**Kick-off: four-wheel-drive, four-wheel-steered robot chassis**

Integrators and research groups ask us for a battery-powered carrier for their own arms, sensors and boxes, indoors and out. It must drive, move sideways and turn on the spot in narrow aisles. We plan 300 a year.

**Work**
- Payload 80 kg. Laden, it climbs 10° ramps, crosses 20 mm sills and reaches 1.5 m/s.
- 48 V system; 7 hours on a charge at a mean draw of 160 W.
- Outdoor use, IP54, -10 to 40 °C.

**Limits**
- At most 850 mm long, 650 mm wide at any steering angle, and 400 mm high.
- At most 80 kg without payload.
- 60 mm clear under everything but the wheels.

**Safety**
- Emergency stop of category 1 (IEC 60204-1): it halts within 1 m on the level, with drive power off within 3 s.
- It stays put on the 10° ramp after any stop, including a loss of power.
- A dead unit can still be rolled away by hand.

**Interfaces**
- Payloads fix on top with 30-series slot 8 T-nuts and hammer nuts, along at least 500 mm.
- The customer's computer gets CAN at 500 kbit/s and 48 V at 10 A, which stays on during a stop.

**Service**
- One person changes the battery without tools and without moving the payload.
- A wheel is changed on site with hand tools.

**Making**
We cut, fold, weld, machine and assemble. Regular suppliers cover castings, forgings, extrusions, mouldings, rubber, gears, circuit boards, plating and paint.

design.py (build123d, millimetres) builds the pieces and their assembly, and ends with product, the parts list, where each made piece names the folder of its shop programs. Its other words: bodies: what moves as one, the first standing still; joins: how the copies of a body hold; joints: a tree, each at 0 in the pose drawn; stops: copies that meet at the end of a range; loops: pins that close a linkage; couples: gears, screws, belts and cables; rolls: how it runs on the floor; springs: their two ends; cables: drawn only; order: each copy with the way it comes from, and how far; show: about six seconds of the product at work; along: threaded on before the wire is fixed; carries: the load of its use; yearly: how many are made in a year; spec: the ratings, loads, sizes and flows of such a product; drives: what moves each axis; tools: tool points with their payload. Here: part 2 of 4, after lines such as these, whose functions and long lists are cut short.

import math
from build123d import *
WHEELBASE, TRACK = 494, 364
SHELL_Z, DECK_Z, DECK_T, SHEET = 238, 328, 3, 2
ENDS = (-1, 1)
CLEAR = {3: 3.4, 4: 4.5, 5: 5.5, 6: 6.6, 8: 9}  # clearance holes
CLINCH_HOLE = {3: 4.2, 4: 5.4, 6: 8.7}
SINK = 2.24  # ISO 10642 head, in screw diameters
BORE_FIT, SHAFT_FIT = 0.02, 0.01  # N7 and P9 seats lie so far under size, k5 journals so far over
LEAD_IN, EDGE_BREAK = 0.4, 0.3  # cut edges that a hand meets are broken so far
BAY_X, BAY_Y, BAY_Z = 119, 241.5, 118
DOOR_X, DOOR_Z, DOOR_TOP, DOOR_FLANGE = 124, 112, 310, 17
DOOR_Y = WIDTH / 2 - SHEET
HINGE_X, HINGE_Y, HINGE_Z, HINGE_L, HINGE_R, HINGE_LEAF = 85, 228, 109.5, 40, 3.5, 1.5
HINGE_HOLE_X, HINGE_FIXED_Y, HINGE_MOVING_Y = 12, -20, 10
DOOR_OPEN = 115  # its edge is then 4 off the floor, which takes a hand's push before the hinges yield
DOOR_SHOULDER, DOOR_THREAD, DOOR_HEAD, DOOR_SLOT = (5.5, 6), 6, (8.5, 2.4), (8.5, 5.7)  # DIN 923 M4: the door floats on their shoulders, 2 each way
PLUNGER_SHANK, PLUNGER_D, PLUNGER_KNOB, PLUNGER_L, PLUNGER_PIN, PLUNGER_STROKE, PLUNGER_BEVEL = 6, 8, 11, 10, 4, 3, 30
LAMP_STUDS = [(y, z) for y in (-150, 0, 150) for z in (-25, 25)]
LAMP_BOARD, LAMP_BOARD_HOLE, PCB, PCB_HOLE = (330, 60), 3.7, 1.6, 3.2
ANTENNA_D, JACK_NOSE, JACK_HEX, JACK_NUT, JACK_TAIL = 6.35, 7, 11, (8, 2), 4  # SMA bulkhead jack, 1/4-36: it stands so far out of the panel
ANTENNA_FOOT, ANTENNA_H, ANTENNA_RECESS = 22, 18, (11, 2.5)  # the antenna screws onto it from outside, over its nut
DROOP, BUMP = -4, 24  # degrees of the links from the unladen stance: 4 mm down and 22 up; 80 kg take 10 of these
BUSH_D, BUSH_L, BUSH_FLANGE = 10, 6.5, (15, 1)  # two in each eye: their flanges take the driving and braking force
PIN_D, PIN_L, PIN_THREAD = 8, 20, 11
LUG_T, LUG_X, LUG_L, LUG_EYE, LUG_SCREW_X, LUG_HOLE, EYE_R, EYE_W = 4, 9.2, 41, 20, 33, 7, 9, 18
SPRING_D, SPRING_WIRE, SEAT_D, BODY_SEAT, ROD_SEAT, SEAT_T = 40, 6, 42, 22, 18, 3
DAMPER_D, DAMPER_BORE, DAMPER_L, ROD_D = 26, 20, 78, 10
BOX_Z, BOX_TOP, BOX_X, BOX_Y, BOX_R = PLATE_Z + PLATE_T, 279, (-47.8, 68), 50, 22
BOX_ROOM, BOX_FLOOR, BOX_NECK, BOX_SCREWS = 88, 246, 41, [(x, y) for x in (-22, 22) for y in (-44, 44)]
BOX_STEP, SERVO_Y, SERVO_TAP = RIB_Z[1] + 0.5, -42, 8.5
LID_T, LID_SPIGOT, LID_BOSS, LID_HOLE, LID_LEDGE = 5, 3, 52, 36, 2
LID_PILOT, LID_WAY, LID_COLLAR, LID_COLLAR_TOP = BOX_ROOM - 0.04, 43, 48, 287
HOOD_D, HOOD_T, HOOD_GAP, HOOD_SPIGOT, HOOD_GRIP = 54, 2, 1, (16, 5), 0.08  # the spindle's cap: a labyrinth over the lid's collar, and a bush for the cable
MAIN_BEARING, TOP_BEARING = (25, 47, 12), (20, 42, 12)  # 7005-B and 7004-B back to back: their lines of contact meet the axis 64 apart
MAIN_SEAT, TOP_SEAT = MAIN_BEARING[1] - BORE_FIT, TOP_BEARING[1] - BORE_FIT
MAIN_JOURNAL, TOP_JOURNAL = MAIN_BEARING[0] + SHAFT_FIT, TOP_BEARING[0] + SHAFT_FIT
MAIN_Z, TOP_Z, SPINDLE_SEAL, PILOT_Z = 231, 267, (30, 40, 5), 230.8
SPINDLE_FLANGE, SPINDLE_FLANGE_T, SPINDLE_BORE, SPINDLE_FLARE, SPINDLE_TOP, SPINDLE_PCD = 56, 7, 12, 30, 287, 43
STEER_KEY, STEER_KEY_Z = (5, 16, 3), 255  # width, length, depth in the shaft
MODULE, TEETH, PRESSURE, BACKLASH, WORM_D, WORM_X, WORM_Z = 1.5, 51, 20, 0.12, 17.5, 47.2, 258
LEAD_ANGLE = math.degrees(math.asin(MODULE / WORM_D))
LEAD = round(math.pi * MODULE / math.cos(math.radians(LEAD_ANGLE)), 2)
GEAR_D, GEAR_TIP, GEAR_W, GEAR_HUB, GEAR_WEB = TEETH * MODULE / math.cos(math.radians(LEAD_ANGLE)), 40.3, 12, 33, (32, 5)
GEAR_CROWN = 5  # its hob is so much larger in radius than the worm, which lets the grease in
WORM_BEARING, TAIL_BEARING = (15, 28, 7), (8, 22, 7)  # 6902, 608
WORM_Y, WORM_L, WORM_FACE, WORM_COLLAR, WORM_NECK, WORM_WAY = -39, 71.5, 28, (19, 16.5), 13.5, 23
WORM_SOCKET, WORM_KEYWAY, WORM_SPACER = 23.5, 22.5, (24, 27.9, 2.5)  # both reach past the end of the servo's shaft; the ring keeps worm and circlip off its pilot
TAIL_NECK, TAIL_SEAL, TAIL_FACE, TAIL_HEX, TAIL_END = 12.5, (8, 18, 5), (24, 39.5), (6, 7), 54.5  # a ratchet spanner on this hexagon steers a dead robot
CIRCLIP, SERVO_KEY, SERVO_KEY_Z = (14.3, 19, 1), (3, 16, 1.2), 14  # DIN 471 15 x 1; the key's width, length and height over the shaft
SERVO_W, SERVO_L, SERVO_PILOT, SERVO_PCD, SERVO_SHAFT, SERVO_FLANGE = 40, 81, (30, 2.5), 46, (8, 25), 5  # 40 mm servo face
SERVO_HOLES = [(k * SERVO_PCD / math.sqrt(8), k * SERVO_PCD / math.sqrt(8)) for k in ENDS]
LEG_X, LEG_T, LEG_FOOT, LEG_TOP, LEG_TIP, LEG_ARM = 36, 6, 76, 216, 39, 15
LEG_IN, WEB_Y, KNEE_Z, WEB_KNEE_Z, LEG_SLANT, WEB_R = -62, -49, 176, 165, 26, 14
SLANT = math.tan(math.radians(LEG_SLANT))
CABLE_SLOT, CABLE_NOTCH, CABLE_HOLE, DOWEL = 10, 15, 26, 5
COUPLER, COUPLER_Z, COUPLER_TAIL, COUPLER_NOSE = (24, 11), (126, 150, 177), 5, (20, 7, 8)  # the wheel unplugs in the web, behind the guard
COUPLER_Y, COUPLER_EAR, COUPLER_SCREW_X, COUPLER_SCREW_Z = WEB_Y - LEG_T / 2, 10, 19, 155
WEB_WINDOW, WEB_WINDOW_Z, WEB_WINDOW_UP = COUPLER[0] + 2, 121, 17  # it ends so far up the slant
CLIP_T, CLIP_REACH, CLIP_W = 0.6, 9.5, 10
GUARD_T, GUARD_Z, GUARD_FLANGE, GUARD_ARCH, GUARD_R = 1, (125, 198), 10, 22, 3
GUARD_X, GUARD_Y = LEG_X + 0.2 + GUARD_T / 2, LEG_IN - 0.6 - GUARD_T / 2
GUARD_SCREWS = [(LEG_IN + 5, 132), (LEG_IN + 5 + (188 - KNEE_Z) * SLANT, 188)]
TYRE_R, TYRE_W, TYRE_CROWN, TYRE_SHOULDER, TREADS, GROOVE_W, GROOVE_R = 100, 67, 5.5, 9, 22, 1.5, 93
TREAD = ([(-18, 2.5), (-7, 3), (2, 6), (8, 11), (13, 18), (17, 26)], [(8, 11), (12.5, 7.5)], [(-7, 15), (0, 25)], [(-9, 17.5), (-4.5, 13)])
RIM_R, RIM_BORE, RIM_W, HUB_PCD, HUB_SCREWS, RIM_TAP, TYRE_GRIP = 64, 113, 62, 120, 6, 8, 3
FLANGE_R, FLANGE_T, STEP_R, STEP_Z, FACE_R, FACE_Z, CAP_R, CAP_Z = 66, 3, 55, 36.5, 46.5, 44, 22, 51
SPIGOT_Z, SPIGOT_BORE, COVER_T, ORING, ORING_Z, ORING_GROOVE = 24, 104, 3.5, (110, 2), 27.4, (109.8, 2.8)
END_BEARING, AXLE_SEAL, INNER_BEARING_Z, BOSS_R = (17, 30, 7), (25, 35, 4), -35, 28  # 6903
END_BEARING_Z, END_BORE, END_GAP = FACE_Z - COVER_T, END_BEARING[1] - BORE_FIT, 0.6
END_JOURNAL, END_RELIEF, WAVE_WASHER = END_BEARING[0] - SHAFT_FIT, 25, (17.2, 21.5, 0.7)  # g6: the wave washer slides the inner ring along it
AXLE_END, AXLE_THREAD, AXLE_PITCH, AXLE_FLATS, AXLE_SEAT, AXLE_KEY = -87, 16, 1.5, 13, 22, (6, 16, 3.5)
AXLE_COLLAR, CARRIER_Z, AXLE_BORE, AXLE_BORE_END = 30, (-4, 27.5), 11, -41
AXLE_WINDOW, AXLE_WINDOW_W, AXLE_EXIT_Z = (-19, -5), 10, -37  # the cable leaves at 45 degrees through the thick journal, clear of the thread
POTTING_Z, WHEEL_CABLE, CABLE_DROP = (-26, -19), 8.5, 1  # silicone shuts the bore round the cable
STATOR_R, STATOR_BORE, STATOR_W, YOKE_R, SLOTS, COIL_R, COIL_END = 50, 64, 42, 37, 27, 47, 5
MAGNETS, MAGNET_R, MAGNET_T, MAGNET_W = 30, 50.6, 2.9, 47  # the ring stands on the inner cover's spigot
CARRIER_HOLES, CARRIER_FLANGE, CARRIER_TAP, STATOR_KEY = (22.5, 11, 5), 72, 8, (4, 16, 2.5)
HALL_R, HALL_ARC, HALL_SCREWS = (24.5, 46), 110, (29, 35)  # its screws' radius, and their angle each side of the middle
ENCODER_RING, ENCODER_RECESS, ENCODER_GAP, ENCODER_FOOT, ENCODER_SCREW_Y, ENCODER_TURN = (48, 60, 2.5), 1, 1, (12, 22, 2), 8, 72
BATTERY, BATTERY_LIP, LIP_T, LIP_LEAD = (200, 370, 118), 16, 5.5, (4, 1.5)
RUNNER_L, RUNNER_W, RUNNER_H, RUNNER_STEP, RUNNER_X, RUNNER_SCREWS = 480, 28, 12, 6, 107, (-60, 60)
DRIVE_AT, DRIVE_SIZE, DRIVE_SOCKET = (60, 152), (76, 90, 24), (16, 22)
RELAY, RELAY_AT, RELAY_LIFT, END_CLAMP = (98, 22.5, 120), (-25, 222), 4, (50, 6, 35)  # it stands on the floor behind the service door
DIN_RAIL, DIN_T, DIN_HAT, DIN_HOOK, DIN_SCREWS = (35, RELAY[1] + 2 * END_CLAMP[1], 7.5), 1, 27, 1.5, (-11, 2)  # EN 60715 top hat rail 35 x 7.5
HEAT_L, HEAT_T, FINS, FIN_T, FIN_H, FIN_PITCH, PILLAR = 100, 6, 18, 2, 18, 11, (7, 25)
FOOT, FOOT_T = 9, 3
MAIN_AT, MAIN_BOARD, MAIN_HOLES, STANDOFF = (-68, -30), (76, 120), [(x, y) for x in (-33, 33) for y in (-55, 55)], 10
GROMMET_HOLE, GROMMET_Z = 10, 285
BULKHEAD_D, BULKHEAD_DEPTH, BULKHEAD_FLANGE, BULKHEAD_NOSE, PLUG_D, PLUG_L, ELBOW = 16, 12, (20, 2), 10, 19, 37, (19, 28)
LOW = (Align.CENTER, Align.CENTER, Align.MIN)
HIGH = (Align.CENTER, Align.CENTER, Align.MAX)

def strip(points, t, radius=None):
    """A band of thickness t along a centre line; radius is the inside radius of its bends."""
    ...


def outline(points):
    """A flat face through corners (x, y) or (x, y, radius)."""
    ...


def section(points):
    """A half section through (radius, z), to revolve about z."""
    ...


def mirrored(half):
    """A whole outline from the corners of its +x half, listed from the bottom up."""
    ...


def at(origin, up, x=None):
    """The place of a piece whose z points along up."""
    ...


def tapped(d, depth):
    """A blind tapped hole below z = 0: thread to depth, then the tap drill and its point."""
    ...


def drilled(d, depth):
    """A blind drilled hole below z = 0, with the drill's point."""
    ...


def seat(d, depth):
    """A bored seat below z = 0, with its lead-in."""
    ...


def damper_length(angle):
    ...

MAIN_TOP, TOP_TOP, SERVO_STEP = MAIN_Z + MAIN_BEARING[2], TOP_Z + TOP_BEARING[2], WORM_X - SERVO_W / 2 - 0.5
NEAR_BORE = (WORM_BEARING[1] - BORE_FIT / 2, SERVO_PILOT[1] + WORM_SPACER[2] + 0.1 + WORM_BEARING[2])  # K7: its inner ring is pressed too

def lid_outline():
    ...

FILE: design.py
def make_gear_lid():
    with BuildPart() as lid:
        extrude(Plane.XY.offset(BOX_TOP) * lid_outline(), LID_T)
        with Locations((0, 0, BOX_TOP)):
            Cylinder(LID_PILOT / 2, LID_SPIGOT, align=HIGH)
            Cylinder(LID_BOSS / 2, BOX_TOP - TOP_Z + LID_LEDGE, align=HIGH)
            Cylinder(LID_COLLAR / 2, LID_COLLAR_TOP - BOX_TOP, align=LOW)
            Hole(LID_HOLE / 2)
            with Locations(BOX_SCREWS):
                Hole(CLEAR[5] / 2)
        with Locations((0, 0, TOP_TOP)):
            Cylinder(LID_WAY / 2, LID_COLLAR_TOP - TOP_TOP, align=LOW, mode=Mode.SUBTRACT)
            add(seat(TOP_SEAT, TOP_BEARING[2]), mode=Mode.SUBTRACT)
    return lid.part


HOOD_ROOF, HOOD_LIP, HOOD_SEAT = LID_COLLAR_TOP + HOOD_GAP, BOX_TOP + LID_T + HOOD_GAP, SPINDLE_TOP - HOOD_SPIGOT[1]
HOOD_UNDER = [((HOOD_SPIGOT[0] + HOOD_GRIP) / 2 - 0.4, HOOD_SEAT + 0.3), ((HOOD_SPIGOT[0] + HOOD_GRIP) / 2, HOOD_SEAT + 1), ((HOOD_SPIGOT[0] + HOOD_GRIP) / 2, SPINDLE_TOP),
              (TOP_BEARING[0] / 2, SPINDLE_TOP), (TOP_BEARING[0] / 2, HOOD_ROOF), (HOOD_D / 2 - HOOD_T, HOOD_ROOF), (HOOD_D / 2 - HOOD_T, HOOD_LIP), (HOOD_D / 2, HOOD_LIP)]
HOOD_MOUTH = [(SPINDLE_BORE / 2 + 5, HOOD_ROOF + HOOD_T), (SPINDLE_BORE / 2 + 1, SPINDLE_TOP), (SPINDLE_BORE / 2, HOOD_LIP), (SPINDLE_BORE / 2, HOOD_SEAT + 0.3)]


def make_spindle_cap():
    with BuildPart() as cap:
        revolve(section([*HOOD_UNDER, (HOOD_D / 2, HOOD_ROOF + HOOD_T), *HOOD_MOUTH]), Axis.Z)
    return cap.part


SPINDLE_OUT = [(SPINDLE_FLANGE / 2, LEG_TOP), (SPINDLE_FLANGE / 2, LEG_TOP + SPINDLE_FLANGE_T), (SPINDLE_SEAL[0] / 2, LEG_TOP + SPINDLE_FLANGE_T),
               (SPINDLE_SEAL[0] / 2, MAIN_Z - 0.5), (SPINDLE_SEAL[0] / 2 - 0.5, MAIN_Z), (MAIN_JOURNAL / 2, MAIN_Z), (MAIN_JOURNAL / 2, MAIN_TOP - 1.2),
               (MAIN_BEARING[0] / 2 - 0.5, MAIN_TOP - 0.7), (TOP_JOURNAL / 2, MAIN_TOP - 0.7), (TOP_JOURNAL / 2, SPINDLE_TOP - 0.8), (TOP_BEARING[0] / 2 - 0.8, SPINDLE_TOP)]
SPINDLE_IN = [(HOOD_SPIGOT[0] / 2 + LEAD_IN, SPINDLE_TOP), (HOOD_SPIGOT[0] / 2, SPINDLE_TOP - LEAD_IN), (HOOD_SPIGOT[0] / 2, HOOD_SEAT), (SPINDLE_BORE / 2, HOOD_SEAT),
              (SPINDLE_BORE / 2, LEG_TOP + 10), (SPINDLE_FLARE / 2, LEG_TOP)]
FLANGE_SCREWS = [(e * SPINDLE_PCD / math.sqrt(8), s * SPINDLE_PCD / math.sqrt(8)) for e in ENDS for s in ENDS]
FLANGE_DOWELS = [(e * SPINDLE_PCD / 2, 0) for e in ENDS]


def make_spindle():
    width, length, depth = STEER_KEY
    with BuildPart() as spindle:
        revolve(section(SPINDLE_OUT + SPINDLE_IN), Axis.Z)
        with Locations((0, 0, LEG_TOP + SPINDLE_FLANGE_T)):
            with Locations(FLANGE_SCREWS):
                Hole(6 / 2, SPINDLE_FLANGE_T)
            with Locations(FLANGE_DOWELS):
                Hole((DOWEL - BORE_FIT) / 2, SPINDLE_FLANGE_T)
        with BuildSketch(Plane.YZ.offset(TOP_BEARING[0] / 2 - depth)):
            with Locations((0, STEER_KEY_Z)):
                SlotOverall(length, width - BORE_FIT, rotation=90)
        extrude(amount=width, mode=Mode.SUBTRACT)
    return spindle.part


def tooth_gap():
    """The involute gap between two teeth in the wheel's middle plane, centred on +x."""
    r, alpha = GEAR_D / 2, math.atan(math.tan(math.radians(PRESSURE)) / math.cos(math.radians(LEAD_ANGLE)))
    involute = lambda a: math.tan(a) - a
    radii = [r - 1.25 * MODULE, r - 0.6 * MODULE, r, r + 0.6 * MODULE, r + 1.2 * MODULE]
    halves = [math.pi / 2 / TEETH + BACKLASH / GEAR_D - involute(alpha) + involute(math.acos(r * math.cos(alpha) / q)) for q in radii]
    falling, rising = ([Vector(q, 0).rotate(Axis.Z, side * math.degrees(a)) for q, a in zip(radii, halves)] for side in ENDS)
    with BuildSketch() as gap:
        with BuildLine():
            Spline(*falling)
            Spline(*rising)
            Line(falling[0], rising[0])
            Line(falling[-1], rising[-1])
        make_face()
    return gap.face()


GEAR_HUB_Z = (MAIN_TOP - WORM_Z, TOP_Z - WORM_Z - 0.1)  # short of the upper bearing, so that the nut sets the preload
GEAR_BORE = TOP_JOURNAL + 0.02
GEAR_KEYWAY = TOP_BEARING[0] / 2 + STEER_KEY[0] - STEER_KEY[2] + 0.3
GEAR_BLANK = [(TOP_BEARING[0] / 2 + 0.5, GEAR_HUB_Z[0]), (GEAR_HUB / 2 - 1, GEAR_HUB_Z[0]), (GEAR_HUB / 2, GEAR_HUB_Z[0] + 1), (GEAR_HUB / 2, -GEAR_WEB[1] / 2),
              (GEAR_WEB[0], -GEAR_WEB[1] / 2), (GEAR_WEB[0], -GEAR_W / 2), (GEAR_TIP, -GEAR_W / 2), (GEAR_TIP, GEAR_W / 2), (GEAR_WEB[0], GEAR_W / 2), (GEAR_WEB[0], GEAR_WEB[1] / 2),
              (GEAR_HUB / 2, GEAR_WEB[1] / 2), (GEAR_HUB / 2, GEAR_W / 2), (13.5, GEAR_HUB_Z[1]), (GEAR_BORE / 2, GEAR_HUB_Z[1]), (GEAR_BORE / 2, GEAR_HUB_Z[0] + 0.5)]


def make_worm_wheel():
    """The throated wheel of the bought set: its gaps wrap round the worm. Its origin is the middle of its teeth."""
    hob_axis = Axis((WORM_X + GEAR_CROWN, 0, 0), (0, 1, 0))
    gap = revolve(tooth_gap().rotate(hob_axis, -35), hob_axis, 70).rotate(Axis.X, -LEAD_ANGLE)
    with BuildPart() as wheel:
        revolve(section(GEAR_BLANK), Axis.Z)
        Torus(WORM_X, WORM_X - GEAR_D / 2 - MODULE, rotation=(0, 0, 180 / TEETH), mode=Mode.SUBTRACT)
        with PolarLocations(0, TEETH):
            add(gap, mode=Mode.SUBTRACT)
        with Locations((GEAR_KEYWAY / 2, 0)):
            Box(GEAR_KEYWAY, STEER_KEY[0], 60, mode=Mode.SUBTRACT)
    return wheel.part


WORM_TURNS = 4  # each side of the middle
WORM_THREAD = (-WORM_Y - WORM_FACE / 2, -WORM_Y + WORM_FACE / 2)
WORM_TIP, WORM_ROOT = WORM_D / 2 + MODULE, WORM_D / 2 - 1.25 * MODULE
WORM_FLOOR = LEAD / 2 - 2.5 * MODULE * math.tan(math.radians(PRESSURE))  # width of the groove's root
WORM_JOURNAL, TAIL_JOURNAL = WORM_BEARING[0] + SHAFT_FIT, TAIL_BEARING[0] - SHAFT_FIT
WORM_SHOULDER, TAIL_SHOULDER = SERVO_Y + NEAR_BORE[1] - WORM_Y, WORM_L - TAIL_BEARING[2] - 0.5
NEAR_Z, HEX_Z = WORM_SHOULDER - WORM_BEARING[2], TAIL_END - TAIL_HEX[1] - WORM_Y
WORM_BLANK = [(0, 0), (WORM_BEARING[0] / 2 - 0.3, 0), (WORM_BEARING[0] / 2, 0.3), (WORM_BEARING[0] / 2, NEAR_Z - CIRCLIP[2]), (CIRCLIP[0] / 2, NEAR_Z - CIRCLIP[2]),
              (CIRCLIP[0] / 2, NEAR_Z), (WORM_JOURNAL / 2, NEAR_Z), (WORM_JOURNAL / 2, WORM_SHOULDER), (WORM_COLLAR[0] / 2, WORM_SHOULDER),
              (WORM_COLLAR[0] / 2, WORM_COLLAR[1]), (WORM_NECK / 2, WORM_COLLAR[1] + 3), (WORM_NECK / 2, WORM_THREAD[0] - 4), (WORM_TIP, WORM_THREAD[0]),
              (WORM_TIP, WORM_THREAD[1]), (TAIL_NECK / 2, WORM_THREAD[1] + 4), (TAIL_NECK / 2, TAIL_SHOULDER),
              (TAIL_JOURNAL / 2, TAIL_SHOULDER), (TAIL_JOURNAL / 2, HEX_Z - 1), (TAIL_BEARING[0] / 2 - 0.5, HEX_Z), (0, HEX_Z)]


def make_worm():
    """The worm of the bought set, with a keyed socket into which the servo's shaft slides. One right-hand start; a groove crosses +x level with the wheel's axis."""
    outer = WORM_TIP + 0.5
    mouth = WORM_FLOOR / 2 + (outer - WORM_ROOT) * math.tan(math.radians(PRESSURE))
    groove = section([(WORM_ROOT, -WORM_FLOOR / 2), (outer, -mouth), (outer, mouth), (WORM_ROOT, WORM_FLOOR / 2)])
    turn = sweep(groove, Helix(LEAD, LEAD, WORM_D / 2), is_frenet=True)
    with BuildPart() as worm:
        revolve(section(WORM_BLANK), Axis.Z, 360)
        for k in range(-WORM_TURNS, WORM_TURNS):
            with Locations((0, 0, -WORM_Y + k * LEAD)):
                add(turn, mode=Mode.SUBTRACT)
        with Locations(at((0, 0, 0), (0, 0, -1))):
            add(seat(SERVO_SHAFT[0], WORM_SOCKET), mode=Mode.SUBTRACT)
        Box(SERVO_SHAFT[0] / 2 + SERVO_KEY[2] + 0.2, SERVO_KEY[0], WORM_KEYWAY, align=(Align.MIN, Align.CENTER, Align.MIN), mode=Mode.SUBTRACT)
        with BuildSketch(Plane.XY.offset(HEX_Z)):
            RegularPolygon(TAIL_HEX[0] / 2, 6, major_radius=False)
        extrude(amount=TAIL_HEX[1])
    return worm.part


# ---------------------------------------------------------------- leg, about the steering axis
LEG_PLATE_Z, WEB_X = LEG_TOP - LEG_T, LEG_X - LEG_T


def make_leg_side():
    """Drawn flat: x is outward, y is up."""
    under = LEG_TOP - LEG_ARM
    with BuildPart() as side:
        extrude(outline([(LEG_IN, LEG_FOOT, 2), (WEB_Y, LEG_FOOT, 2), (WEB_Y, WEB_KNEE_Z, WEB_R), (WEB_Y + (under - WEB_KNEE_Z) * SLANT, under, 3),
                         (LEG_TIP, under, 2), (LEG_TIP, LEG_TOP, 1), (LEG_IN + (LEG_TOP - KNEE_Z) * SLANT, LEG_TOP, 1), (LEG_IN, KNEE_Z, 1)]), LEG_T)
        with Locations(GUARD_SCREWS):
            Hole(3 / 2)
    return side.part


WEB_KNEE = (WEB_Y - LEG_T / 2, WEB_KNEE_Z + LEG_T / 2 * math.tan(math.radians(LEG_SLANT / 2)))
WEB_SLANT = Plane((0, *WEB_KNEE), x_dir=(1, 0, 0), z_dir=(0, -1, SLANT))  # the middle of the web above its knee; its y runs up the slant


def make_leg_web():
    (y, knee), top = WEB_KNEE, LEG_PLATE_Z - LEG_T / 2 * math.sin(math.radians(LEG_SLANT))
    reach = (top - knee) / math.cos(math.radians(LEG_SLANT))
    with BuildPart() as web:
        extrude(Plane.YZ * strip([(y, LEG_FOOT), WEB_KNEE, (y + (top - knee) * SLANT, top)], LEG_T, WEB_R), WEB_X, both=True)
        with BuildSketch(Plane.XZ.offset(-y)):
            with Locations((0, TYRE_R)):
                Circle(AXLE_THREAD / 2 + 0.1)
                Rectangle(AXLE_FLATS + 0.3, 100, mode=Mode.INTERSECT)
                Rectangle(AXLE_FLATS + 0.3, 50, align=(Align.CENTER, Align.MAX))
                Rectangle(CABLE_SLOT, WEB_WINDOW_Z - TYRE_R, align=(Align.CENTER, Align.MIN))
            with Locations((0, WEB_WINDOW_Z)):
                RectangleRounded(WEB_WINDOW, knee + LEG_T - WEB_WINDOW_Z, 3, align=(Align.CENTER, Align.MIN))
        extrude(amount=LEG_T, both=True, mode=Mode.SUBTRACT)
        with BuildSketch(WEB_SLANT):
            with Locations((0, WEB_WINDOW_UP)):
                RectangleRounded(WEB_WINDOW, WEB_WINDOW_UP + LEG_T, 3, align=(Align.CENTER, Align.MAX))
            with Locations((0, reach)):
                SlotOverall(2 * CABLE_NOTCH, CABLE_SLOT, rotation=90)
        extrude(amount=LEG_T, both=True, mode=Mode.SUBTRACT)
        with Locations([at((e * COUPLER_SCREW_X, WEB_Y, COUPLER_SCREW_Z), (0, 1, 0)) for e in ENDS]):
            Hole(4 / 2, LEG_T)
    return web.part


def make_leg_top():
    back = round(WEB_Y - LEG_T - 3 + (LEG_PLATE_Z - WEB_KNEE_Z) * SLANT)
    with BuildPart() as top:
        with BuildSketch():
            with Locations((0, (back + LEG_TIP) / 2)):
                Rectangle(2 * WEB_X, LEG_TIP - back)
            Circle(CABLE_HOLE / 2, mode=Mode.SUBTRACT)
            Rectangle(CABLE_SLOT, 100, align=(Align.CENTER, Align.MAX), mode=Mode.SUBTRACT)
            with Locations(FLANGE_DOWELS):
                Circle(DOWEL / 2, mode=Mode.SUBTRACT)
        extrude(amount=LEG_T)
        with Locations([at((*p, 0), (0, 0, -1)) for p in FLANGE_SCREWS]):
            CounterSinkHole(CLEAR[6] / 2, 6 * SINK / 2, counter_sink_angle=90)
    return top.part


def make_cable_guard():
    t, x, y = GUARD_T, GUARD_X, GUARD_Y
    knee = KNEE_Z + 0.25
    reach = (GUARD_Z[1] - knee) / math.cos(math.radians(LEG_SLANT))
    channel = strip([(-x, GUARD_FLANGE), (-x, 0), (x, 0), (x, GUARD_FLANGE)], t, t)
    upper = Plane((0, y, knee), x_dir=(1, 0, 0), z_dir=(0, SLANT, 1))
    with BuildPart() as guard:
        extrude(Plane.YZ * strip([(y, GUARD_Z[0]), (y, knee), (y + (GUARD_Z[1] - knee) * SLANT, GUARD_Z[1])], t, t), x - 2.5 * t, both=True)
        extrude(Pos(0, y, GUARD_Z[0]) * channel, knee - 3.5 - GUARD_Z[0])
        extrude(upper.offset(3.5) * channel, reach - 3.5)
        fillet(guard.edges().filter_by(Axis.X).filter_by(lambda e: abs(abs(e.center().X) - x) < 0.1), GUARD_R)
        with BuildSketch(Plane.XZ.offset(-y)):
            with Locations((0, GUARD_Z[0] - 10)):
                Circle(GUARD_ARCH)
            for e in ENDS:
                with Locations([(e * 17, z) for z in (143, 151, 159)]):
                    SlotOverall(20, 2, rotation=-30 * e)
        extrude(amount=t, both=True, mode=Mode.SUBTRACT)
        with Locations([at((0, *p), (1, 0, 0)) for p in GUARD_SCREWS]):
            Cylinder(CLEAR[3] / 2, 100, mode=Mode.SUBTRACT)
    return guard.part


# ---------------------------------------------------------------- hub motor, about the axle: z is outward, y is up
INNER_BEARING_TOP = INNER_BEARING_Z + MAIN_BEARING[2]
AXLE_TOP, AXLE_SHOULDER = END_BEARING_Z + END_BEARING[2], END_BEARING_Z - WAVE_WASHER[2]
AXLE = [(0, AXLE_END), (AXLE_THREAD / 2 - 1, AXLE_END), (AXLE_THREAD / 2, AXLE_END + 1), (AXLE_THREAD / 2, WEB_Y), (MAIN_BEARING[0] / 2 - 0.5, WEB_Y),
        (MAIN_JOURNAL / 2, WEB_Y + 1.5), (MAIN_JOURNAL / 2, INNER_BEARING_TOP), (AXLE_COLLAR / 2, INNER_BEARING_TOP), (AXLE_COLLAR / 2, INNER_BEARING_TOP + 3),
        (MAIN_BEARING[0] / 2 + 0.5, INNER_BEARING_TOP + 5), (MAIN_BEARING[0] / 2 + 0.5, CARRIER_Z[0]), (AXLE_SEAT / 2 + 0.02, CARRIER_Z[0]),
        (AXLE_SEAT / 2 + 0.02, CARRIER_Z[1]), (AXLE_SEAT / 2 - 0.5, CARRIER_Z[1] + 2), (AXLE_SEAT / 2 - 0.5, AXLE_SHOULDER), (END_JOURNAL / 2, AXLE_SHOULDER),
        (END_JOURNAL / 2, AXLE_TOP - 0.5), (END_BEARING[0] / 2 - 0.5, AXLE_TOP), (0, AXLE_TOP)]


def make_axle():
    width, length, depth = AXLE_KEY
    with BuildPart() as axle:
        revolve(section(AXLE), Axis.Z)
        with Locations([(e * (AXLE_FLATS / 2 + 5), 0, WEB_Y) for e in ENDS]):
            Box(10, 30, 60, align=HIGH, mode=Mode.SUBTRACT)
        with Locations((0, 0, AXLE_TOP)):
            add(drilled(AXLE_BORE, AXLE_TOP - AXLE_BORE_END), mode=Mode.SUBTRACT)
        with BuildSketch(Plane.XZ):  # the cable enters the bore here
            with Locations((0, sum(AXLE_WINDOW) / 2)):
                SlotOverall(AXLE_WINDOW[1] - AXLE_WINDOW[0], AXLE_WINDOW_W, rotation=90)
        extrude(amount=-AXLE_COLLAR, mode=Mode.SUBTRACT)
        with Locations(at((0, 0, AXLE_EXIT_Z), (0, 1, -1))):
            Cylinder(AXLE_WINDOW_W / 2, AXLE_COLLAR, align=LOW, mode=Mode.SUBTRACT)
        with BuildSketch(Plane.XZ.offset(-(AXLE_SEAT / 2 - depth))):
            with Locations((0, AXLE_KEY_Z)):
                SlotOverall(length, width - BORE_FIT, rotation=90)
        extrude(amount=-width, mode=Mode.SUBTRACT)
    return axle.part


AXLE_KEY_Z = sum(CARRIER_Z) / 2
CARRIER_KEYWAY = AXLE_SEAT / 2 + AXLE_KEY[0] - AXLE_KEY[2] + 0.3
STATOR_SEAT = STATOR_BORE / 2 - 0.02
STATOR_CARRIER = [(AXLE_SEAT / 2 + 0.5, CARRIER_Z[0]), (STATOR_SEAT - 0.7, CARRIER_Z[0]), (STATOR_SEAT, CARRIER_Z[0] + 0.7), (STATOR_SEAT, STATOR_W / 2), (CARRIER_FLANGE / 2, STATOR_W / 2),
                  (CARRIER_FLANGE / 2, CARRIER_Z[1] - 0.5), (CARRIER_FLANGE / 2 - 0.5, CARRIER_Z[1]), (AXLE_SEAT / 2, CARRIER_Z[1]), (AXLE_SEAT / 2, CARRIER_Z[0] + 0.5)]
STATOR_KEY_Z, ENCODER_R = (CARRIER_Z[0] + STATOR_W / 2) / 2, (ENCODER_RING[0] + ENCODER_RING[1]) / 4
HALL_HOLES = [tuple(Vector(HALL_SCREWS[0], 0).rotate(Axis.Z, k * HALL_SCREWS[1]))[:2] for k in ENDS]
CARRIER_TAPS = [(-x, y) for x, y in HALL_HOLES] + [tuple(Vector(ENCODER_R, k * ENCODER_SCREW_Y).rotate(Axis.Z, ENCODER_TURN))[:2] for k in ENDS]


def make_stator_carrier():
    """The stator is keyed to it and stands against its flange; the Hall board and the encoder's head are screwed to its face."""
    width, length, depth = STATOR_KEY
    with BuildPart() as carrier:
        revolve(section(STATOR_CARRIER), Axis.Z)
        with PolarLocations(CARRIER_HOLES[0], CARRIER_HOLES[2], 180):
            Hole(CARRIER_HOLES[1] / 2)
        with Locations((CARRIER_KEYWAY / 2, 0)):
            Box(CARRIER_KEYWAY, AXLE_KEY[0], 60, mode=Mode.SUBTRACT)
        with BuildSketch(Plane.YZ.offset(STATOR_BORE / 2 - depth)):
            with Locations((0, STATOR_KEY_Z)):
                SlotOverall(length, width - BORE_FIT, rotation=90)
        extrude(amount=width, mode=Mode.SUBTRACT)
        with Locations([(*p, CARRIER_Z[1]) for p in CARRIER_TAPS]):
            add(tapped(3, CARRIER_TAP), mode=Mode.SUBTRACT)
    return carrier.part


RIM = [(r, e * z) for e in ENDS for r, z in [(RIM_BORE / 2, RIM_W / 2 - 1), (RIM_BORE / 2 + 0.5, RIM_W / 2), (RIM_R - 0.5, RIM_W / 2), (RIM_R, RIM_W / 2 - 0.5)][::-e]]


def make_rim():
    with BuildPart() as rim:
        revolve(section(RIM), Axis.Z)
        for e in ENDS:
            with Locations(at((0, 0, e * RIM_W / 2), (0, 0, e), (1, 0, 0))), PolarLocations(HUB_PCD / 2, HUB_SCREWS):
                add(tapped(3, RIM_TAP), mode=Mode.SUBTRACT)
    return rim.part


SPIGOT_R = RIM_BORE / 2 - 0.03
COVER_RIM = [(SPIGOT_BORE / 2, STEP_Z - 2.5), (SPIGOT_BORE / 2, SPIGOT_Z), (SPIGOT_R - 0.5, SPIGOT_Z), (SPIGOT_R, SPIGOT_Z + 0.5),
             (SPIGOT_R, ORING_Z - ORING_GROOVE[1] / 2), (ORING_GROOVE[0] / 2, ORING_Z - ORING_GROOVE[1] / 2), (ORING_GROOVE[0] / 2, ORING_Z + ORING_GROOVE[1] / 2),
             (SPIGOT_R, ORING_Z + ORING_GROOVE[1] / 2), (SPIGOT_R, RIM_W / 2), (FLANGE_R, RIM_W / 2)]
COVER_FACE = [(FLANGE_R, RIM_W / 2 + FLANGE_T - 0.5), (FLANGE_R - 0.5, RIM_W / 2 + FLANGE_T), (STEP_R, RIM_W / 2 + FLANGE_T), (STEP_R, STEP_Z), (FACE_R, FACE_Z)]
COVER_CAP = [(CAP_R, FACE_Z), (CAP_R, CAP_Z - 1.5), (CAP_R - 1.5, CAP_Z), (0, CAP_Z)]
FLOOR_R = SPIGOT_BORE / 2 - (END_BEARING_Z - STEP_Z + 2.5)
END_SEAT = [(0, AXLE_TOP + END_GAP), (END_RELIEF / 2, AXLE_TOP + END_GAP), (END_RELIEF / 2, AXLE_TOP), (END_BORE / 2, AXLE_TOP), (END_BORE / 2, END_BEARING_Z + 0.5),
            (END_BEARING[1] / 2 + 0.5, END_BEARING_Z), (ENCODER_RING[1] / 2 + 0.03, END_BEARING_Z), (ENCODER_RING[1] / 2 + 0.03, END_BEARING_Z - ENCODER_RECESS),
            (FLOOR_R + ENCODER_RECESS, END_BEARING_Z - ENCODER_RECESS)]
INNER_SEAT = [(AXLE_SEAL[1] / 2, FACE_Z), (AXLE_SEAL[1] / 2, -INNER_BEARING_Z), (MAIN_SEAT / 2, -INNER_BEARING_Z), (MAIN_SEAT / 2, 0.5 - INNER_BEARING_TOP),
              (MAIN_BEARING[1] / 2 + 0.5, -INNER_BEARING_TOP), (BOSS_R, -INNER_BEARING_TOP), (BOSS_R, END_BEARING_Z), (FLOOR_R, END_BEARING_Z)]


def make_outer_cover():
    with BuildPart() as cover:
        revolve(section(COVER_RIM + COVER_FACE + COVER_CAP + END_SEAT), Axis.Z)
        with PolarLocations(HUB_PCD / 2, HUB_SCREWS):
            Hole(CLEAR[3] / 2)
    return cover.part


def make_inner_cover():
    with BuildPart() as cover:
        revolve(section(COVER_RIM + COVER_FACE + INNER_SEAT), Axis.Z)
        with PolarLocations(HUB_PCD / 2, HUB_SCREWS):
            Hole(CLEAR[3] / 2)
    return cover.part

# ---------------------------------------------------------------- bare boards
def board(size, holes, d):
    with BuildPart() as pcb:
        Box(*size, PCB, align=LOW)
        with Locations(holes):
            Hole(d / 2)
    return pcb.part


def make_main_board():
    return board(MAIN_BOARD, MAIN_HOLES, PCB_HOLE)


def make_lamp_board():
    return board(LAMP_BOARD, LAMP_STUDS, LAMP_BOARD_HOLE)


def make_hall_board():
    with BuildPart() as pcb:
        revolve(Rot(0, 0, -HALL_ARC / 2) * section([(HALL_R[0], 0), (HALL_R[1], 0), (HALL_R[1], PCB), (HALL_R[0], PCB)]), Axis.Z, HALL_ARC)
        with Locations(HALL_HOLES):
            Hole(PCB_HOLE / 2)
    return pcb.part


# ---------------------------------------------------------------- bought parts
def turned(points):
    with BuildPart() as part:
        revolve(section(points), Axis.Z)
    return part.part


def ring(bore, outside, height, z=0):
    return turned([(bore / 2, z), (outside / 2, z), (outside / 2, z + height), (bore / 2, z + height)])


def bearing(bore, outside, width):
    """Inner and outer ring."""
    split_at = bore + 0.32 * (outside - bore)
    return ring(bore, split_at, width), ring(split_at + 0.5, outside, width)


def screw(kind, d, length):
    tip = [(0, -length), (0.4 * d, -length), (d / 2, 0.1 * d - length)]
    head_d = {3: 5.5, 4: 7, 5: 8.5, 6: 10, 8: 13}[d] / 2
    heads = {"cap": [(d / 2, 0), (head_d, 0), (head_d, 0.9 * d), (0.9 * head_d, d), (0, d)],
             "button": [(d / 2, 0), (0.95 * d, 0), (0.95 * d, 0.1 * d), (0.75 * d, 0.36 * d), (0.42 * d, 0.55 * d), (0, 0.55 * d)],
             "flanged": [(d / 2, 0), (1.15 * d, 0), (1.15 * d, 0.2 * d), (0.85 * d, 0.2 * d), (0.7 * d, 0.4 * d), (0.42 * d, 0.55 * d), (0, 0.55 * d)],
             "sunk": [(d / 2, -0.62 * d), (SINK * d / 2, 0), (0, 0)]}
    top, key = heads[kind][-1][1], (0.8 if kind == "cap" else 0.62) * d
    with BuildPart() as part:
        revolve(section(tip + heads[kind]), Axis.Z)
        with BuildSketch(Plane.XY.offset(top)):
            RegularPolygon(key / 2, 6, major_radius=False)
        extrude(amount=-0.42 * d, mode=Mode.SUBTRACT)
    return part.part


def nut(d, flats, height, collar=0):
    with BuildPart() as part:
        with BuildSketch():
            RegularPolygon(flats / 2, 6, major_radius=False)
        extrude(amount=height)
        revolve(section([(0, 0), (flats / 2, 0), (0.58 * flats, 0.1 * height), (0.58 * flats, 0.9 * height), (flats / 2, height), (0, height)]), Axis.Z, mode=Mode.INTERSECT)
        if collar:
            Cylinder(0.45 * flats, height + collar, align=LOW)
        Hole(d / 2)
    return part.part


def clinch(d):
    body, height = {3: (6.3, 1.5), 4: (7.9, 2), 6: (11, 4)}[d]
    return turned([(d / 2, -0.9), (CLINCH_HOLE[d] / 2, -0.9), (CLINCH_HOLE[d] / 2, 0), (body / 2, 0), (body / 2, height), (d / 2, height)])


def pin(d, length):
    return turned([(0, 0), (0.4 * d, 0), (d / 2, 0.1 * d), (d / 2, length - 0.1 * d), (0.4 * d, length), (0, length)])


def weld_stud(length):
    return turned([(0, 0), (2.25, 0), (2.25, 0.8), (1.5, 0.8), (1.5, length - 0.3), (1.2, length), (0, length)])


def make_flange_nut():
    with BuildPart() as part:
        add(nut(3, 5.5, 3.4, 1.1))
        add(ring(3, 8, 0.8))
    return part.part


def make_pivot_screw():
    r = PIN_D / 2 - 0.015
    with BuildPart() as part:
        revolve(section([(0, -PIN_L - PIN_THREAD), (2.4, -PIN_L - PIN_THREAD), (3, 0.6 - PIN_L - PIN_THREAD), (3, -PIN_L), (r, -PIN_L), (r, 0), (6.5, 0), (6.5, 4.9), (5.9, 5.5), (0, 5.5)]), Axis.Z)
        with BuildSketch(Plane.XY.offset(5.5)):
            RegularPolygon(2, 6, major_radius=False)
        extrude(amount=-3.3, mode=Mode.SUBTRACT)
    return part.part


def make_link_bush():
    """Its flange lies on z = 0."""
    (d, t), bore = BUSH_FLANGE, (PIN_D + 0.03) / 2
    return turned([(bore, t - BUSH_L), (BUSH_D / 2, t - BUSH_L), (BUSH_D / 2, 0), (d / 2, 0), (d / 2, t), (bore, t)])


def make_door_screw():
    """Its shoulder stands on z = 0."""
    (d, length), (head, t) = DOOR_SHOULDER, DOOR_HEAD
    with BuildPart() as part:
        revolve(section([(0, -DOOR_THREAD), (1.6, -DOOR_THREAD), (2, 0.4 - DOOR_THREAD), (2, 0), (d / 2, 0), (d / 2, length), (head / 2, length),
                         (head / 2, length + t - 0.5), (head / 2 - 0.5, length + t), (0, length + t)]), Axis.Z)
        with Locations((0, 0, length + t)):
            Box(head, 1, t / 2, align=HIGH, mode=Mode.SUBTRACT)
    return part.part


def make_pillar():
    flats, length = PILLAR
    with BuildPart() as pillar:
        with BuildSketch():
            RegularPolygon(flats / 2, 6, major_radius=False)
        extrude(amount=length)
        Cylinder(4 / 2, 8, align=HIGH)
        with Locations((0, 0, length)):
            Hole(4 / 2, 10)
    return pillar.part


def make_key(width, length):
    with BuildPart() as key:
        with BuildSketch():
            SlotOverall(length, width)
        extrude(amount=width)
    return key.part


def make_lock_nut():
    with BuildPart() as part:
        revolve(section([(10, 0), (13, 0), (16, 1.7), (16, 6), (10, 6)]), Axis.Z)
        with PolarLocations(16, 4, 45):
            Box(4, 4, 20, mode=Mode.SUBTRACT)
    return part.part


def make_circlip():
    with BuildPart() as clip:
        add(ring(*CIRCLIP))
        Box(CIRCLIP[1], 2, CIRCLIP[2], align=(Align.MAX, Align.CENTER, Align.MIN), mode=Mode.SUBTRACT)
    return clip.part


def make_o_ring():
    with BuildPart() as part:
        Torus(sum(ORING) / 2, ORING[1] / 2)
    return part.part


def make_potting():
    with BuildPart() as plug:
        add(turned([(0, POTTING_Z[0]), (AXLE_BORE / 2, POTTING_Z[0]), (AXLE_BORE / 2, POTTING_Z[1]), (0, POTTING_Z[1])]))
        with Locations((0, -CABLE_DROP, POTTING_Z[1])):
            Hole(WHEEL_CABLE / 2)
    return plug.part


def make_tyre():
    w, bead = TYRE_W / 2, RIM_W / 2
    with BuildPart() as tyre:
        with BuildSketch(Plane.XZ) as profile:
            with BuildLine():
                ThreePointArc((TYRE_R - TYRE_CROWN, -w), (TYRE_R, 0), (TYRE_R - TYRE_CROWN, w))
                half = [(TYRE_R - TYRE_CROWN, w), (FLANGE_R + 0.1, w), (FLANGE_R + 0.1, bead), (RIM_R - TYRE_GRIP, bead)]
                Polyline(*half, *[(r, -z) for r, z in reversed(half)])
            make_face()
            fillet(profile.vertices().group_by(Axis.X)[-1], TYRE_SHOULDER)
        revolve(axis=Axis.Z)
        grooves = []
        for side in ENDS:
            with BuildSketch(Plane.YZ.offset(GROOVE_R), mode=Mode.PRIVATE) as pattern:
                for line in TREAD:
                    add(strip([(s, side * v) for s, v in line], GROOVE_W))
            cutter = extrude(pattern.sketch, 10, dir=(1, 0, 0), mode=Mode.PRIVATE)
            grooves += [cutter.rotate(Axis.Z, 360 * (k + side / 4) / TREADS) for k in range(TREADS)]
        add(grooves, mode=Mode.SUBTRACT)
    return tyre.part


def make_stator():
    with BuildPart() as stator:
        with BuildSketch():
            Circle(STATOR_R)
            Circle(COIL_R + 1, mode=Mode.SUBTRACT)
            with PolarLocations(STATOR_R, SLOTS, 180 / SLOTS):
                Rectangle(6, 2.2, mode=Mode.SUBTRACT)
            with PolarLocations((YOKE_R + COIL_R) / 2, SLOTS):
                Rectangle(COIL_R - YOKE_R + 4, 4)
            Circle(YOKE_R)
            Circle(STATOR_BORE / 2, mode=Mode.SUBTRACT)
            with Locations((0, STATOR_BORE / 2)):
                Rectangle(STATOR_KEY[0], 2 * (STATOR_KEY[0] - STATOR_KEY[2] + 0.3), mode=Mode.SUBTRACT)
        extrude(amount=STATOR_W / 2, both=True)
        coil = outline(mirrored([(2, -STATOR_W / 2 - COIL_END), (4, 2 - STATOR_W / 2 - COIL_END), (4, STATOR_W / 2 + COIL_END - 2), (2, STATOR_W / 2 + COIL_END)]))
        extrude([Rot(0, 0, 360 * k / SLOTS) * (Plane.YZ.offset(YOKE_R + 0.5) * coil) for k in range(SLOTS)], COIL_R - YOKE_R - 0.5)
    return stator.part


def make_magnet_ring():
    with BuildPart() as rotor:
        with BuildSketch():
            Circle(RIM_BORE / 2 - 0.03)
            Circle(MAGNET_R, mode=Mode.SUBTRACT)
            with PolarLocations(MAGNET_R, MAGNETS):
                Rectangle(2 * MAGNET_T, 1, mode=Mode.SUBTRACT)
        extrude(amount=MAGNET_W)
    return rotor.part


ENCODER_H = END_BEARING_Z - ENCODER_RING[2] - ENCODER_GAP - CARRIER_Z[1]


def make_encoder_head():
    with BuildPart() as head:
        Box(*ENCODER_FOOT, align=LOW)
        Box(ENCODER_FOOT[0], ENCODER_SCREW_Y, ENCODER_H, align=LOW)
        with GridLocations(0, 2 * ENCODER_SCREW_Y, 1, 2):
            Hole(CLEAR[3] / 2)
    return head.part


SERVO_PLUG = (SERVO_W / 2 + 6, 0, -SERVO_L + 14)


def make_servo():
    """Its flange faces +z."""
    with BuildPart() as servo:
        with BuildSketch():
            RectangleRounded(SERVO_W, SERVO_W, 3)
        extrude(amount=-SERVO_L)
        with Locations([(x, -y, 0) for x, y in SERVO_HOLES]):
            Hole(CLEAR[4] / 2, SERVO_FLANGE)
        with Locations([(x + math.copysign(1, x), -y - math.copysign(1, y), -SERVO_FLANGE) for x, y in SERVO_HOLES]):
            Box(10, 10, SERVO_L, align=HIGH, mode=Mode.SUBTRACT)
        Cylinder(SERVO_PILOT[0] / 2 - 0.02, SERVO_PILOT[1], align=LOW)
        with Locations((0, 0, SERVO_PILOT[1])):
            Hole(SERVO_SHAFT[0] / 2 + 0.05, 16)
        with Locations(at(SERVO_PLUG, (1, 0, 0))):
            Cylinder(6, 7, align=HIGH)
    return servo.part


def make_servo_shaft():
    d, length = SERVO_SHAFT
    with BuildPart() as shaft:
        revolve(section([(0, -13), (d / 2 - 0.01, -13), (d / 2 - 0.01, length - 0.5), (d / 2 - 0.5, length), (0, length)]), Axis.Z)
        with BuildSketch(Plane.YZ):
            with Locations((0, SERVO_KEY_Z)):
                SlotOverall(SERVO_KEY[1], SERVO_KEY[0] - BORE_FIT, rotation=90)
        extrude(amount=d / 2 + SERVO_KEY[2])
    return shaft.part


PISTON_Z, PISTON_T = 50, 8


def make_damper_body():
    """Along +z from its eye; the piston meets the ends of its bore at both ends of the stroke."""
    low, high = PISTON_Z + damper_length(BUMP) - damper_length(0), PISTON_Z + PISTON_T + damper_length(DROOP) - damper_length(0)
    with BuildPart() as body:
        revolve(section([(0, 4), (8, 4), (8, BODY_SEAT), (SEAT_D / 2, BODY_SEAT), (SEAT_D / 2, BODY_SEAT + SEAT_T), (DAMPER_D / 2, BODY_SEAT + SEAT_T), (DAMPER_D / 2, DAMPER_L),
                         (ROD_D / 2 + 0.05, DAMPER_L), (ROD_D / 2 + 0.05, high), (DAMPER_BORE / 2, high), (DAMPER_BORE / 2, low), (0, low)]), Axis.Z)
        Cylinder(EYE_R, EYE_W, rotation=(0, 90, 0))
        Cylinder(8.1 / 2, EYE_W, rotation=(0, 90, 0), mode=Mode.SUBTRACT)
    return body.part


def make_damper_rod():
    end = damper_length(0)
    seat = end - ROD_SEAT - SEAT_T
    with BuildPart() as rod:
        revolve(section([(0, PISTON_Z), (DAMPER_BORE / 2 - 0.05, PISTON_Z), (DAMPER_BORE / 2 - 0.05, PISTON_Z + PISTON_T), (ROD_D / 2, PISTON_Z + PISTON_T),
                         (ROD_D / 2, seat - 4), (DAMPER_D / 2, seat - 4), (DAMPER_D / 2, seat), (SEAT_D / 2, seat), (SEAT_D / 2, seat + SEAT_T),
                         (8, seat + SEAT_T), (8, end - 4), (0, end - 4)]), Axis.Z)
        with Locations((0, 0, end)):
            Cylinder(EYE_R, EYE_W, rotation=(0, 90, 0))
            Cylinder(8.1 / 2, EYE_W, rotation=(0, 90, 0), mode=Mode.SUBTRACT)
    return rod.part


SPRING_Z = BODY_SEAT + SEAT_T
SPRING_L = damper_length(0) - ROD_SEAT - SEAT_T - SPRING_Z


def make_spring():
    return ring(SPRING_D - 2 * SPRING_WIRE, SPRING_D, SPRING_L)


def sector(radius, start, angle, length):
    """A wedge about x; angles run from +y toward +z."""
    with BuildPart() as wedge:
        revolve(Rot(start, 0, 0) * outline([(-length / 2, 0), (length / 2, 0), (length / 2, radius), (-length / 2, radius)]), Axis.X, angle)
    return wedge.part


def make_hinge_fixed():
    """About x; a dog on its pin stops the other leaf shut and fully open."""
    top = BAY_Z - HINGE_Z
    with BuildPart() as leaf:
        Cylinder(HINGE_R, HINGE_L, rotation=(0, 90, 0))
        extrude(Plane.YZ * strip([(0.75 - HINGE_R, 0), (0.75 - HINGE_R, top - HINGE_LEAF / 2), (HINGE_FIXED_Y - 7, top - HINGE_LEAF / 2)], HINGE_LEAF, 0.5), HINGE_L / 2, both=True)
        Box(HINGE_L / 2, 2 * HINGE_R + 1, 2 * HINGE_R + 1, mode=Mode.SUBTRACT)
        Cylinder(1.5, HINGE_L, rotation=(0, 90, 0))
        add(sector(2.5, 90, 40, 8))
        with Locations([(e * HINGE_HOLE_X, HINGE_FIXED_Y) for e in ENDS]):
            Hole(CLEAR[3] / 2)
    return leaf.part


def make_hinge_moving():
    top = DOOR_Z - HINGE_Z
    with BuildPart() as leaf:
        Cylinder(HINGE_R, HINGE_L / 2 - 0.3, rotation=(0, 90, 0))
        half = [(HINGE_L / 4 - 0.15, 0), (HINGE_L / 4 - 0.15, HINGE_R + 0.5), (HINGE_L / 2, HINGE_R + 0.5), (HINGE_L / 2, DOOR_Y - HINGE_Y - 3)]
        extrude(Pos(0, 0, top) * outline(mirrored(half)), -HINGE_LEAF)
        Cylinder(1.55, HINGE_L, rotation=(0, 90, 0), mode=Mode.SUBTRACT)
        add(sector(2.6, 90, 40 + DOOR_OPEN, 8.4), mode=Mode.SUBTRACT)
        with Locations([(e * HINGE_HOLE_X, HINGE_MOVING_Y) for e in ENDS]):
            Hole(CLEAR[3] / 2)
    return leaf.part


PLUNGER_ROOM, PLUNGER_COLLAR, PLUNGER_TOP, PLUNGER_KNURL = 0.5, 1, 6, PLUNGER_SHANK + 0.1


def make_plunger_body():
    """Its knurl is pressed into the door's flange below z = 0; its room stops the pin's collar both ways."""
    r, roof = PLUNGER_PIN / 2 + 0.03, PLUNGER_ROOM + PLUNGER_COLLAR + PLUNGER_STROKE
    return turned([(r, -SHEET), (PLUNGER_KNURL / 2, -SHEET), (PLUNGER_KNURL / 2, 0), (PLUNGER_D / 2, 0), (PLUNGER_D / 2, PLUNGER_TOP), (r, PLUNGER_TOP),
                   (r, roof), (r + 1, roof), (r + 1, PLUNGER_ROOM), (r, PLUNGER_ROOM)])


def make_plunger_pin():
    """The bevel on its tip faces the keeper's nose, so that the door latches when it is pushed shut."""
    r, tip, knob = PLUNGER_PIN / 2, BAY_X - DOOR_X + 0.2, PLUNGER_KNOB / 2
    with BuildPart() as bolt:
        add(turned([(0, tip), (r, tip), (r, PLUNGER_ROOM), (r + 0.9, PLUNGER_ROOM), (r + 0.9, PLUNGER_ROOM + PLUNGER_COLLAR), (r, PLUNGER_ROOM + PLUNGER_COLLAR),
                    (r, PLUNGER_TOP + 0.5), (knob, PLUNGER_TOP + 0.5), (knob, PLUNGER_L - 0.5), (knob - 0.5, PLUNGER_L), (0, PLUNGER_L)]))
        split(bisect_by=Plane((r - 0.3, 0, tip), z_dir=Vector(0, 0, 1).rotate(Axis.Y, PLUNGER_BEVEL)))
    return bolt.part


def make_thumb_screw():
    return turned([(0, -25), (2.4, -25), (3, -24.4), (3, 0), (6, 0), (6, 10), (11.5, 10), (12, 10.5), (12, 14.5), (11.5, 15), (0, 15)])


BATTERY_Z = BAY_Z + SHEET + RUNNER_STEP
BATTERY_PLUG = (0, -BATTERY[1] / 2 - 14, 100)  # power, CAN and the switch's pair; over the handle, behind the left door


def make_battery():
    lip, (run, rise) = BATTERY[1] / 2 + BATTERY_LIP, LIP_LEAD
    with BuildPart() as pack:
        Box(*BATTERY, align=LOW)
        fillet(pack.edges().filter_by(Axis.Z), 6)
        extrude(Plane.YZ * outline(mirrored([(lip - run, 0), (lip, rise), (lip, LIP_T - rise), (lip - run, LIP_T)])), BATTERY[0] / 2 - 6, both=True)
        with Locations(BATTERY_PLUG):
            Box(56, 16, 16, align=(Align.CENTER, Align.MIN, Align.CENTER))
        grip = [(-55, -BATTERY[1] / 2), (-55, -BATTERY[1] / 2 - 28), (55, -BATTERY[1] / 2 - 28), (55, -BATTERY[1] / 2)]
        extrude(Pos(0, 0, 70) * strip(grip, 8, 6), 12)
    return pack.part


def case(size, posts=(), fins=0):
    """A boxed unit on two feet, with plugs or terminals (x, y, diameter) on its lid."""
    with BuildPart() as unit:
        Box(*size, align=LOW)
        fillet(unit.edges().filter_by(Axis.Z), 2)
        Box(min(size[0] - 4, 30), size[1] + 2 * FOOT, FOOT_T, align=LOW)
        with Locations([(0, s * (size[1] + FOOT) / 2) for s in ENDS]):
            Hole(CLEAR[4] / 2)
        if fins:
            with Locations((size[0] / 4, 0, size[2])), GridLocations(0, size[1] / (fins + 1), 1, fins):
                Box(size[0] / 2, size[1] / (fins + 1) / 2, 4, align=HIGH, mode=Mode.SUBTRACT)
        for x, y, d in posts:
            with Locations((x, y, size[2])):
                Cylinder(d / 2, POST_H, align=LOW)
    return unit.part


POST_H = 4
BLOCK_ROWS = ["battery", "outlets", "front left", "rear left", "converter", "contactor", "rear right", "front right", "chopper", "relay"]  # each with its two terminals
RELAY_POSTS = ["stop", "start", "precharger", "drives", "minus", "plus", "mirror", "button"]
POSTS = {"drive": [(-26, -5, 8), (-10, -28, 8), (-10, 28, 8), (-26, 5, 8), (-28, -32, 8), (-28, 32, 8)],
         "block": [(x, 11 * (n - (len(BLOCK_ROWS) - 1) / 2), 9) for n in range(len(BLOCK_ROWS)) for x in (9, -9)],
         "relay": [(12 * (n - (len(RELAY_POSTS) - 1) / 2), 0, 8) for n in range(len(RELAY_POSTS))],
         "contactor": [(-14, 14, 16), (-14, -14, 16), (16, -10, 7), (16, 10, 7)], "converter": [(-18, -22, 6), (-18, 0, 8), (-8, -22, 6)],
         "precharger": [(0, 14, 7), (22, -14, 7), (22, 14, 6), (22, 0, 6)], "fuse": [(0, 18, 10), (0, -18, 10)],
         "outlets": [(x, y, 8) for x, y in ((-12, -15), (12, -15), (-12, 0), (12, 0), (9, 15), (-9, 15))],
         "receiver": [(0, 12, 7), (0, -12, 5)], "chopper": [(-8, -12, 6), (-8, -4, 6), (-8, 10, 8)]}


def make_drive():
    """The sockets of its two motors stand on its lid, where a hand reaches them."""
    with BuildPart() as drive:
        add(case(DRIVE_SIZE, POSTS["drive"], 9))
        with Locations([(DRIVE_SOCKET[0], k * DRIVE_SOCKET[1], DRIVE_SIZE[2] + POST_H) for k in ENDS]):
            Box(12, 20, 3 * POST_H, align=HIGH)
    return drive.part


def make_din_rail():
    (w, length, h), hat = DIN_RAIL, (DIN_HAT - DIN_T) / 2
    half = [(hat, DIN_T / 2), (hat, h - DIN_T / 2), (w / 2, h - DIN_T / 2)]
    with BuildPart() as rail:
        extrude(Plane.XZ * strip([(-x, z) for x, z in reversed(half)] + half, DIN_T, DIN_T / 2), length / 2, both=True)
        with Locations([(0, y) for y in DIN_SCREWS]):
            Hole(CLEAR[4] / 2)
    return rail.part


def rail_module(size, posts=()):
    """A case whose foot hooks under both edges of the top hat rail."""
    w, _, h = DIN_RAIL
    with BuildPart() as unit:
        with Locations((0, 0, RELAY_LIFT)):
            Box(*size, align=LOW)
        Box(w - 2 * DIN_HOOK, size[1], h, align=LOW, mode=Mode.SUBTRACT)
        with Locations((0, 0, h)):
            Box(w, size[1], DIN_T, align=HIGH, mode=Mode.SUBTRACT)
        for x, y, d in posts:
            with Locations((x, y, RELAY_LIFT + size[2])):
                Cylinder(d / 2, POST_H, align=LOW)
    return unit.part


def coupler_half(length):
    """A moulded body above z = 0, with the sleeve of its cable on top."""
    with BuildPart() as half:
        with BuildSketch():
            RectangleRounded(*COUPLER, 3)
        extrude(amount=length - COUPLER_TAIL)
        Cylinder(WHEEL_CABLE / 2 + 0.5, length, align=LOW)
    return half.part


def coupler_nose():
    with BuildPart() as nose:
        with BuildSketch():
            RectangleRounded(*COUPLER_NOSE[:2], 2)
        extrude(amount=COUPLER_NOSE[2])
        chamfer(nose.edges().group_by(Axis.Z)[-1], LEAD_IN)
    return nose.part


def make_motor_plug():
    with BuildPart() as plug:
        add(coupler_half(COUPLER_Z[1] - COUPLER_Z[0]), rotation=(180, 0, 0))
        add(coupler_nose())
    return plug.part


def make_leg_socket():
    """Its ears lie on the web's inner face, and anchor the cable against twist."""
    with BuildPart() as socket:
        add(coupler_half(COUPLER_Z[2] - COUPLER_Z[1]))
        with BuildSketch(Plane.XZ.offset(LEG_T / 2)):
            with Locations((0, COUPLER_SCREW_Z - COUPLER_Z[1])):
                SlotOverall(2 * COUPLER_SCREW_X + COUPLER_EAR, COUPLER_EAR)
                with GridLocations(2 * COUPLER_SCREW_X, 0, 2, 1):
                    Circle(CLEAR[4] / 2, mode=Mode.SUBTRACT)
        extrude(amount=(COUPLER[1] - LEG_T) / 2)
        add(coupler_nose(), mode=Mode.SUBTRACT)
    return socket.part


def make_bulkhead():
    r, (d, t) = BULKHEAD_D / 2, BULKHEAD_FLANGE
    return turned([(0, -BULKHEAD_DEPTH), (r, -BULKHEAD_DEPTH), (r, 0), (d / 2, 0), (d / 2, t), (r, t), (r, BULKHEAD_NOSE), (0, BULKHEAD_NOSE)])


def make_plug(elbow):
    """Its coupling ring screws onto the bulkhead socket; an elbow's cable leaves along +x."""
    r, seat_z, grip = BULKHEAD_D / 2, BULKHEAD_FLANGE[1], BULKHEAD_NOSE + 2
    tail = [(r - 1, ELBOW[0] + r - 2), (r - 2, ELBOW[0] + r - 1), (0, ELBOW[0] + r - 1)] if elbow else [(r - 1, PLUG_L - 10), (r - 2, PLUG_L), (0, PLUG_L)]
    with BuildPart() as part:
        revolve(section([(0, BULKHEAD_NOSE), (r, BULKHEAD_NOSE), (r, seat_z), (PLUG_D / 2, seat_z), (PLUG_D / 2, grip), (r - 1, grip), *tail]), Axis.Z)
        if elbow:
            with Locations(at((0, 0, ELBOW[0]), (1, 0, 0))):
                Cylinder(r - 3, ELBOW[1], align=LOW)
    return part.part


def panel_part(d, front, depth):
    """A round panel fitting: front is its section outside; behind, its thread and body run to depth."""
    return turned([(0, -depth), (d / 2 - 1.5, -depth), (d / 2 - 1.5, -10), (d / 2, -10), (d / 2, 0), *front])


PANEL_DEPTH = {"stop": 36, "power": 30, "host": 18, "charge": 18, "antenna": 14}


def make_antenna_jack():
    """It comes through the panel from behind, up to its hexagon; the coax is crimped into its tail."""
    r, flange = ANTENNA_D / 2, -SHEET - JACK_NUT[1]
    with BuildPart() as jack:
        revolve(section([(0, -PANEL_DEPTH["antenna"]), (JACK_TAIL / 2, -PANEL_DEPTH["antenna"]), (JACK_TAIL / 2, flange), (r, flange),
                         (r, JACK_NOSE - LEAD_IN), (r - LEAD_IN, JACK_NOSE), (0, JACK_NOSE)]), Axis.Z)
        with BuildSketch(Plane.XY.offset(flange)):
            RegularPolygon(JACK_HEX / 2, 6, major_radius=False)
        extrude(amount=JACK_NUT[1])
    return jack.part


def make_antenna():
    """Its foot seals on the outside of the panel, which is its ground plane."""
    r, (recess, depth) = ANTENNA_FOOT / 2, ANTENNA_RECESS
    return turned([(0, JACK_NOSE + 1), (ANTENNA_D / 2, JACK_NOSE + 1), (ANTENNA_D / 2, depth), (recess / 2, depth), (recess / 2, 0), (r, 0), (r, 3),
                   (r - 1, ANTENNA_H - 3), (r - 4, ANTENNA_H), (0, ANTENNA_H)])


CLIP_AT, SERVO_CABLE = BOX_SCREWS[2], 5
CLIPPED = (0, 3)  # the corners whose servo plug points away from the bay


def make_cable_clip(d):
    r = d / 2 + CLIP_T
    with BuildPart() as clip:
        with BuildSketch(Plane.YZ):
            with Locations((CLIP_REACH, 0)):
                Rectangle(CLIP_REACH + CLIP_W / 2, CLIP_T, align=(Align.MAX, Align.MIN))
            with Locations((CLIP_REACH, r)):
                Circle(r)
                Circle(d / 2, mode=Mode.SUBTRACT)
        extrude(amount=CLIP_W / 2, both=True)
        Hole(CLEAR[5] / 2)
    return clip.part


def make_grommet():
    # Its membrane closes on whatever cable pierces it; drawn open to the thickest one
    r = GROMMET_HOLE / 2
    return turned([(3, -SHEET - 2), (r, -SHEET - 2), (r + 1.2, -SHEET), (r, -SHEET), (r, 0), (r + 2, 0), (r + 2, 2), (3, 2)])


# ---------------------------------------------------------------- places
UP, DOWN, FORWARD, AFT = (0, 0, 1), (0, 0, -1), (-1, 0, 0), (1, 0, 0)
NAMES = ["front left", "front right", "rear left", "rear right"]
SIGNS = [(e, s) for e in ENDS for s in ENDS]
AXLES = [Pos(e * WHEELBASE / 2) for e in ENDS]
FLANKS = [Rot(0, 0, 90 - 90 * s) for s in ENDS]  # y is outward
SIDES = [axle * flank for axle in AXLES for flank in FLANKS]
CORNERS = [side * Pos(0, TRACK / 2) for side in SIDES]
HUBS = [corner * at((0, 0, TYRE_R), (0, 1, 0), (-1, 0, 0)) for corner in CORNERS]
SPRUNG = [0 if s < 0 else 1 for e, s in SIGNS]  # the left wheels are sprung at the lower arm, the right ones at the upper
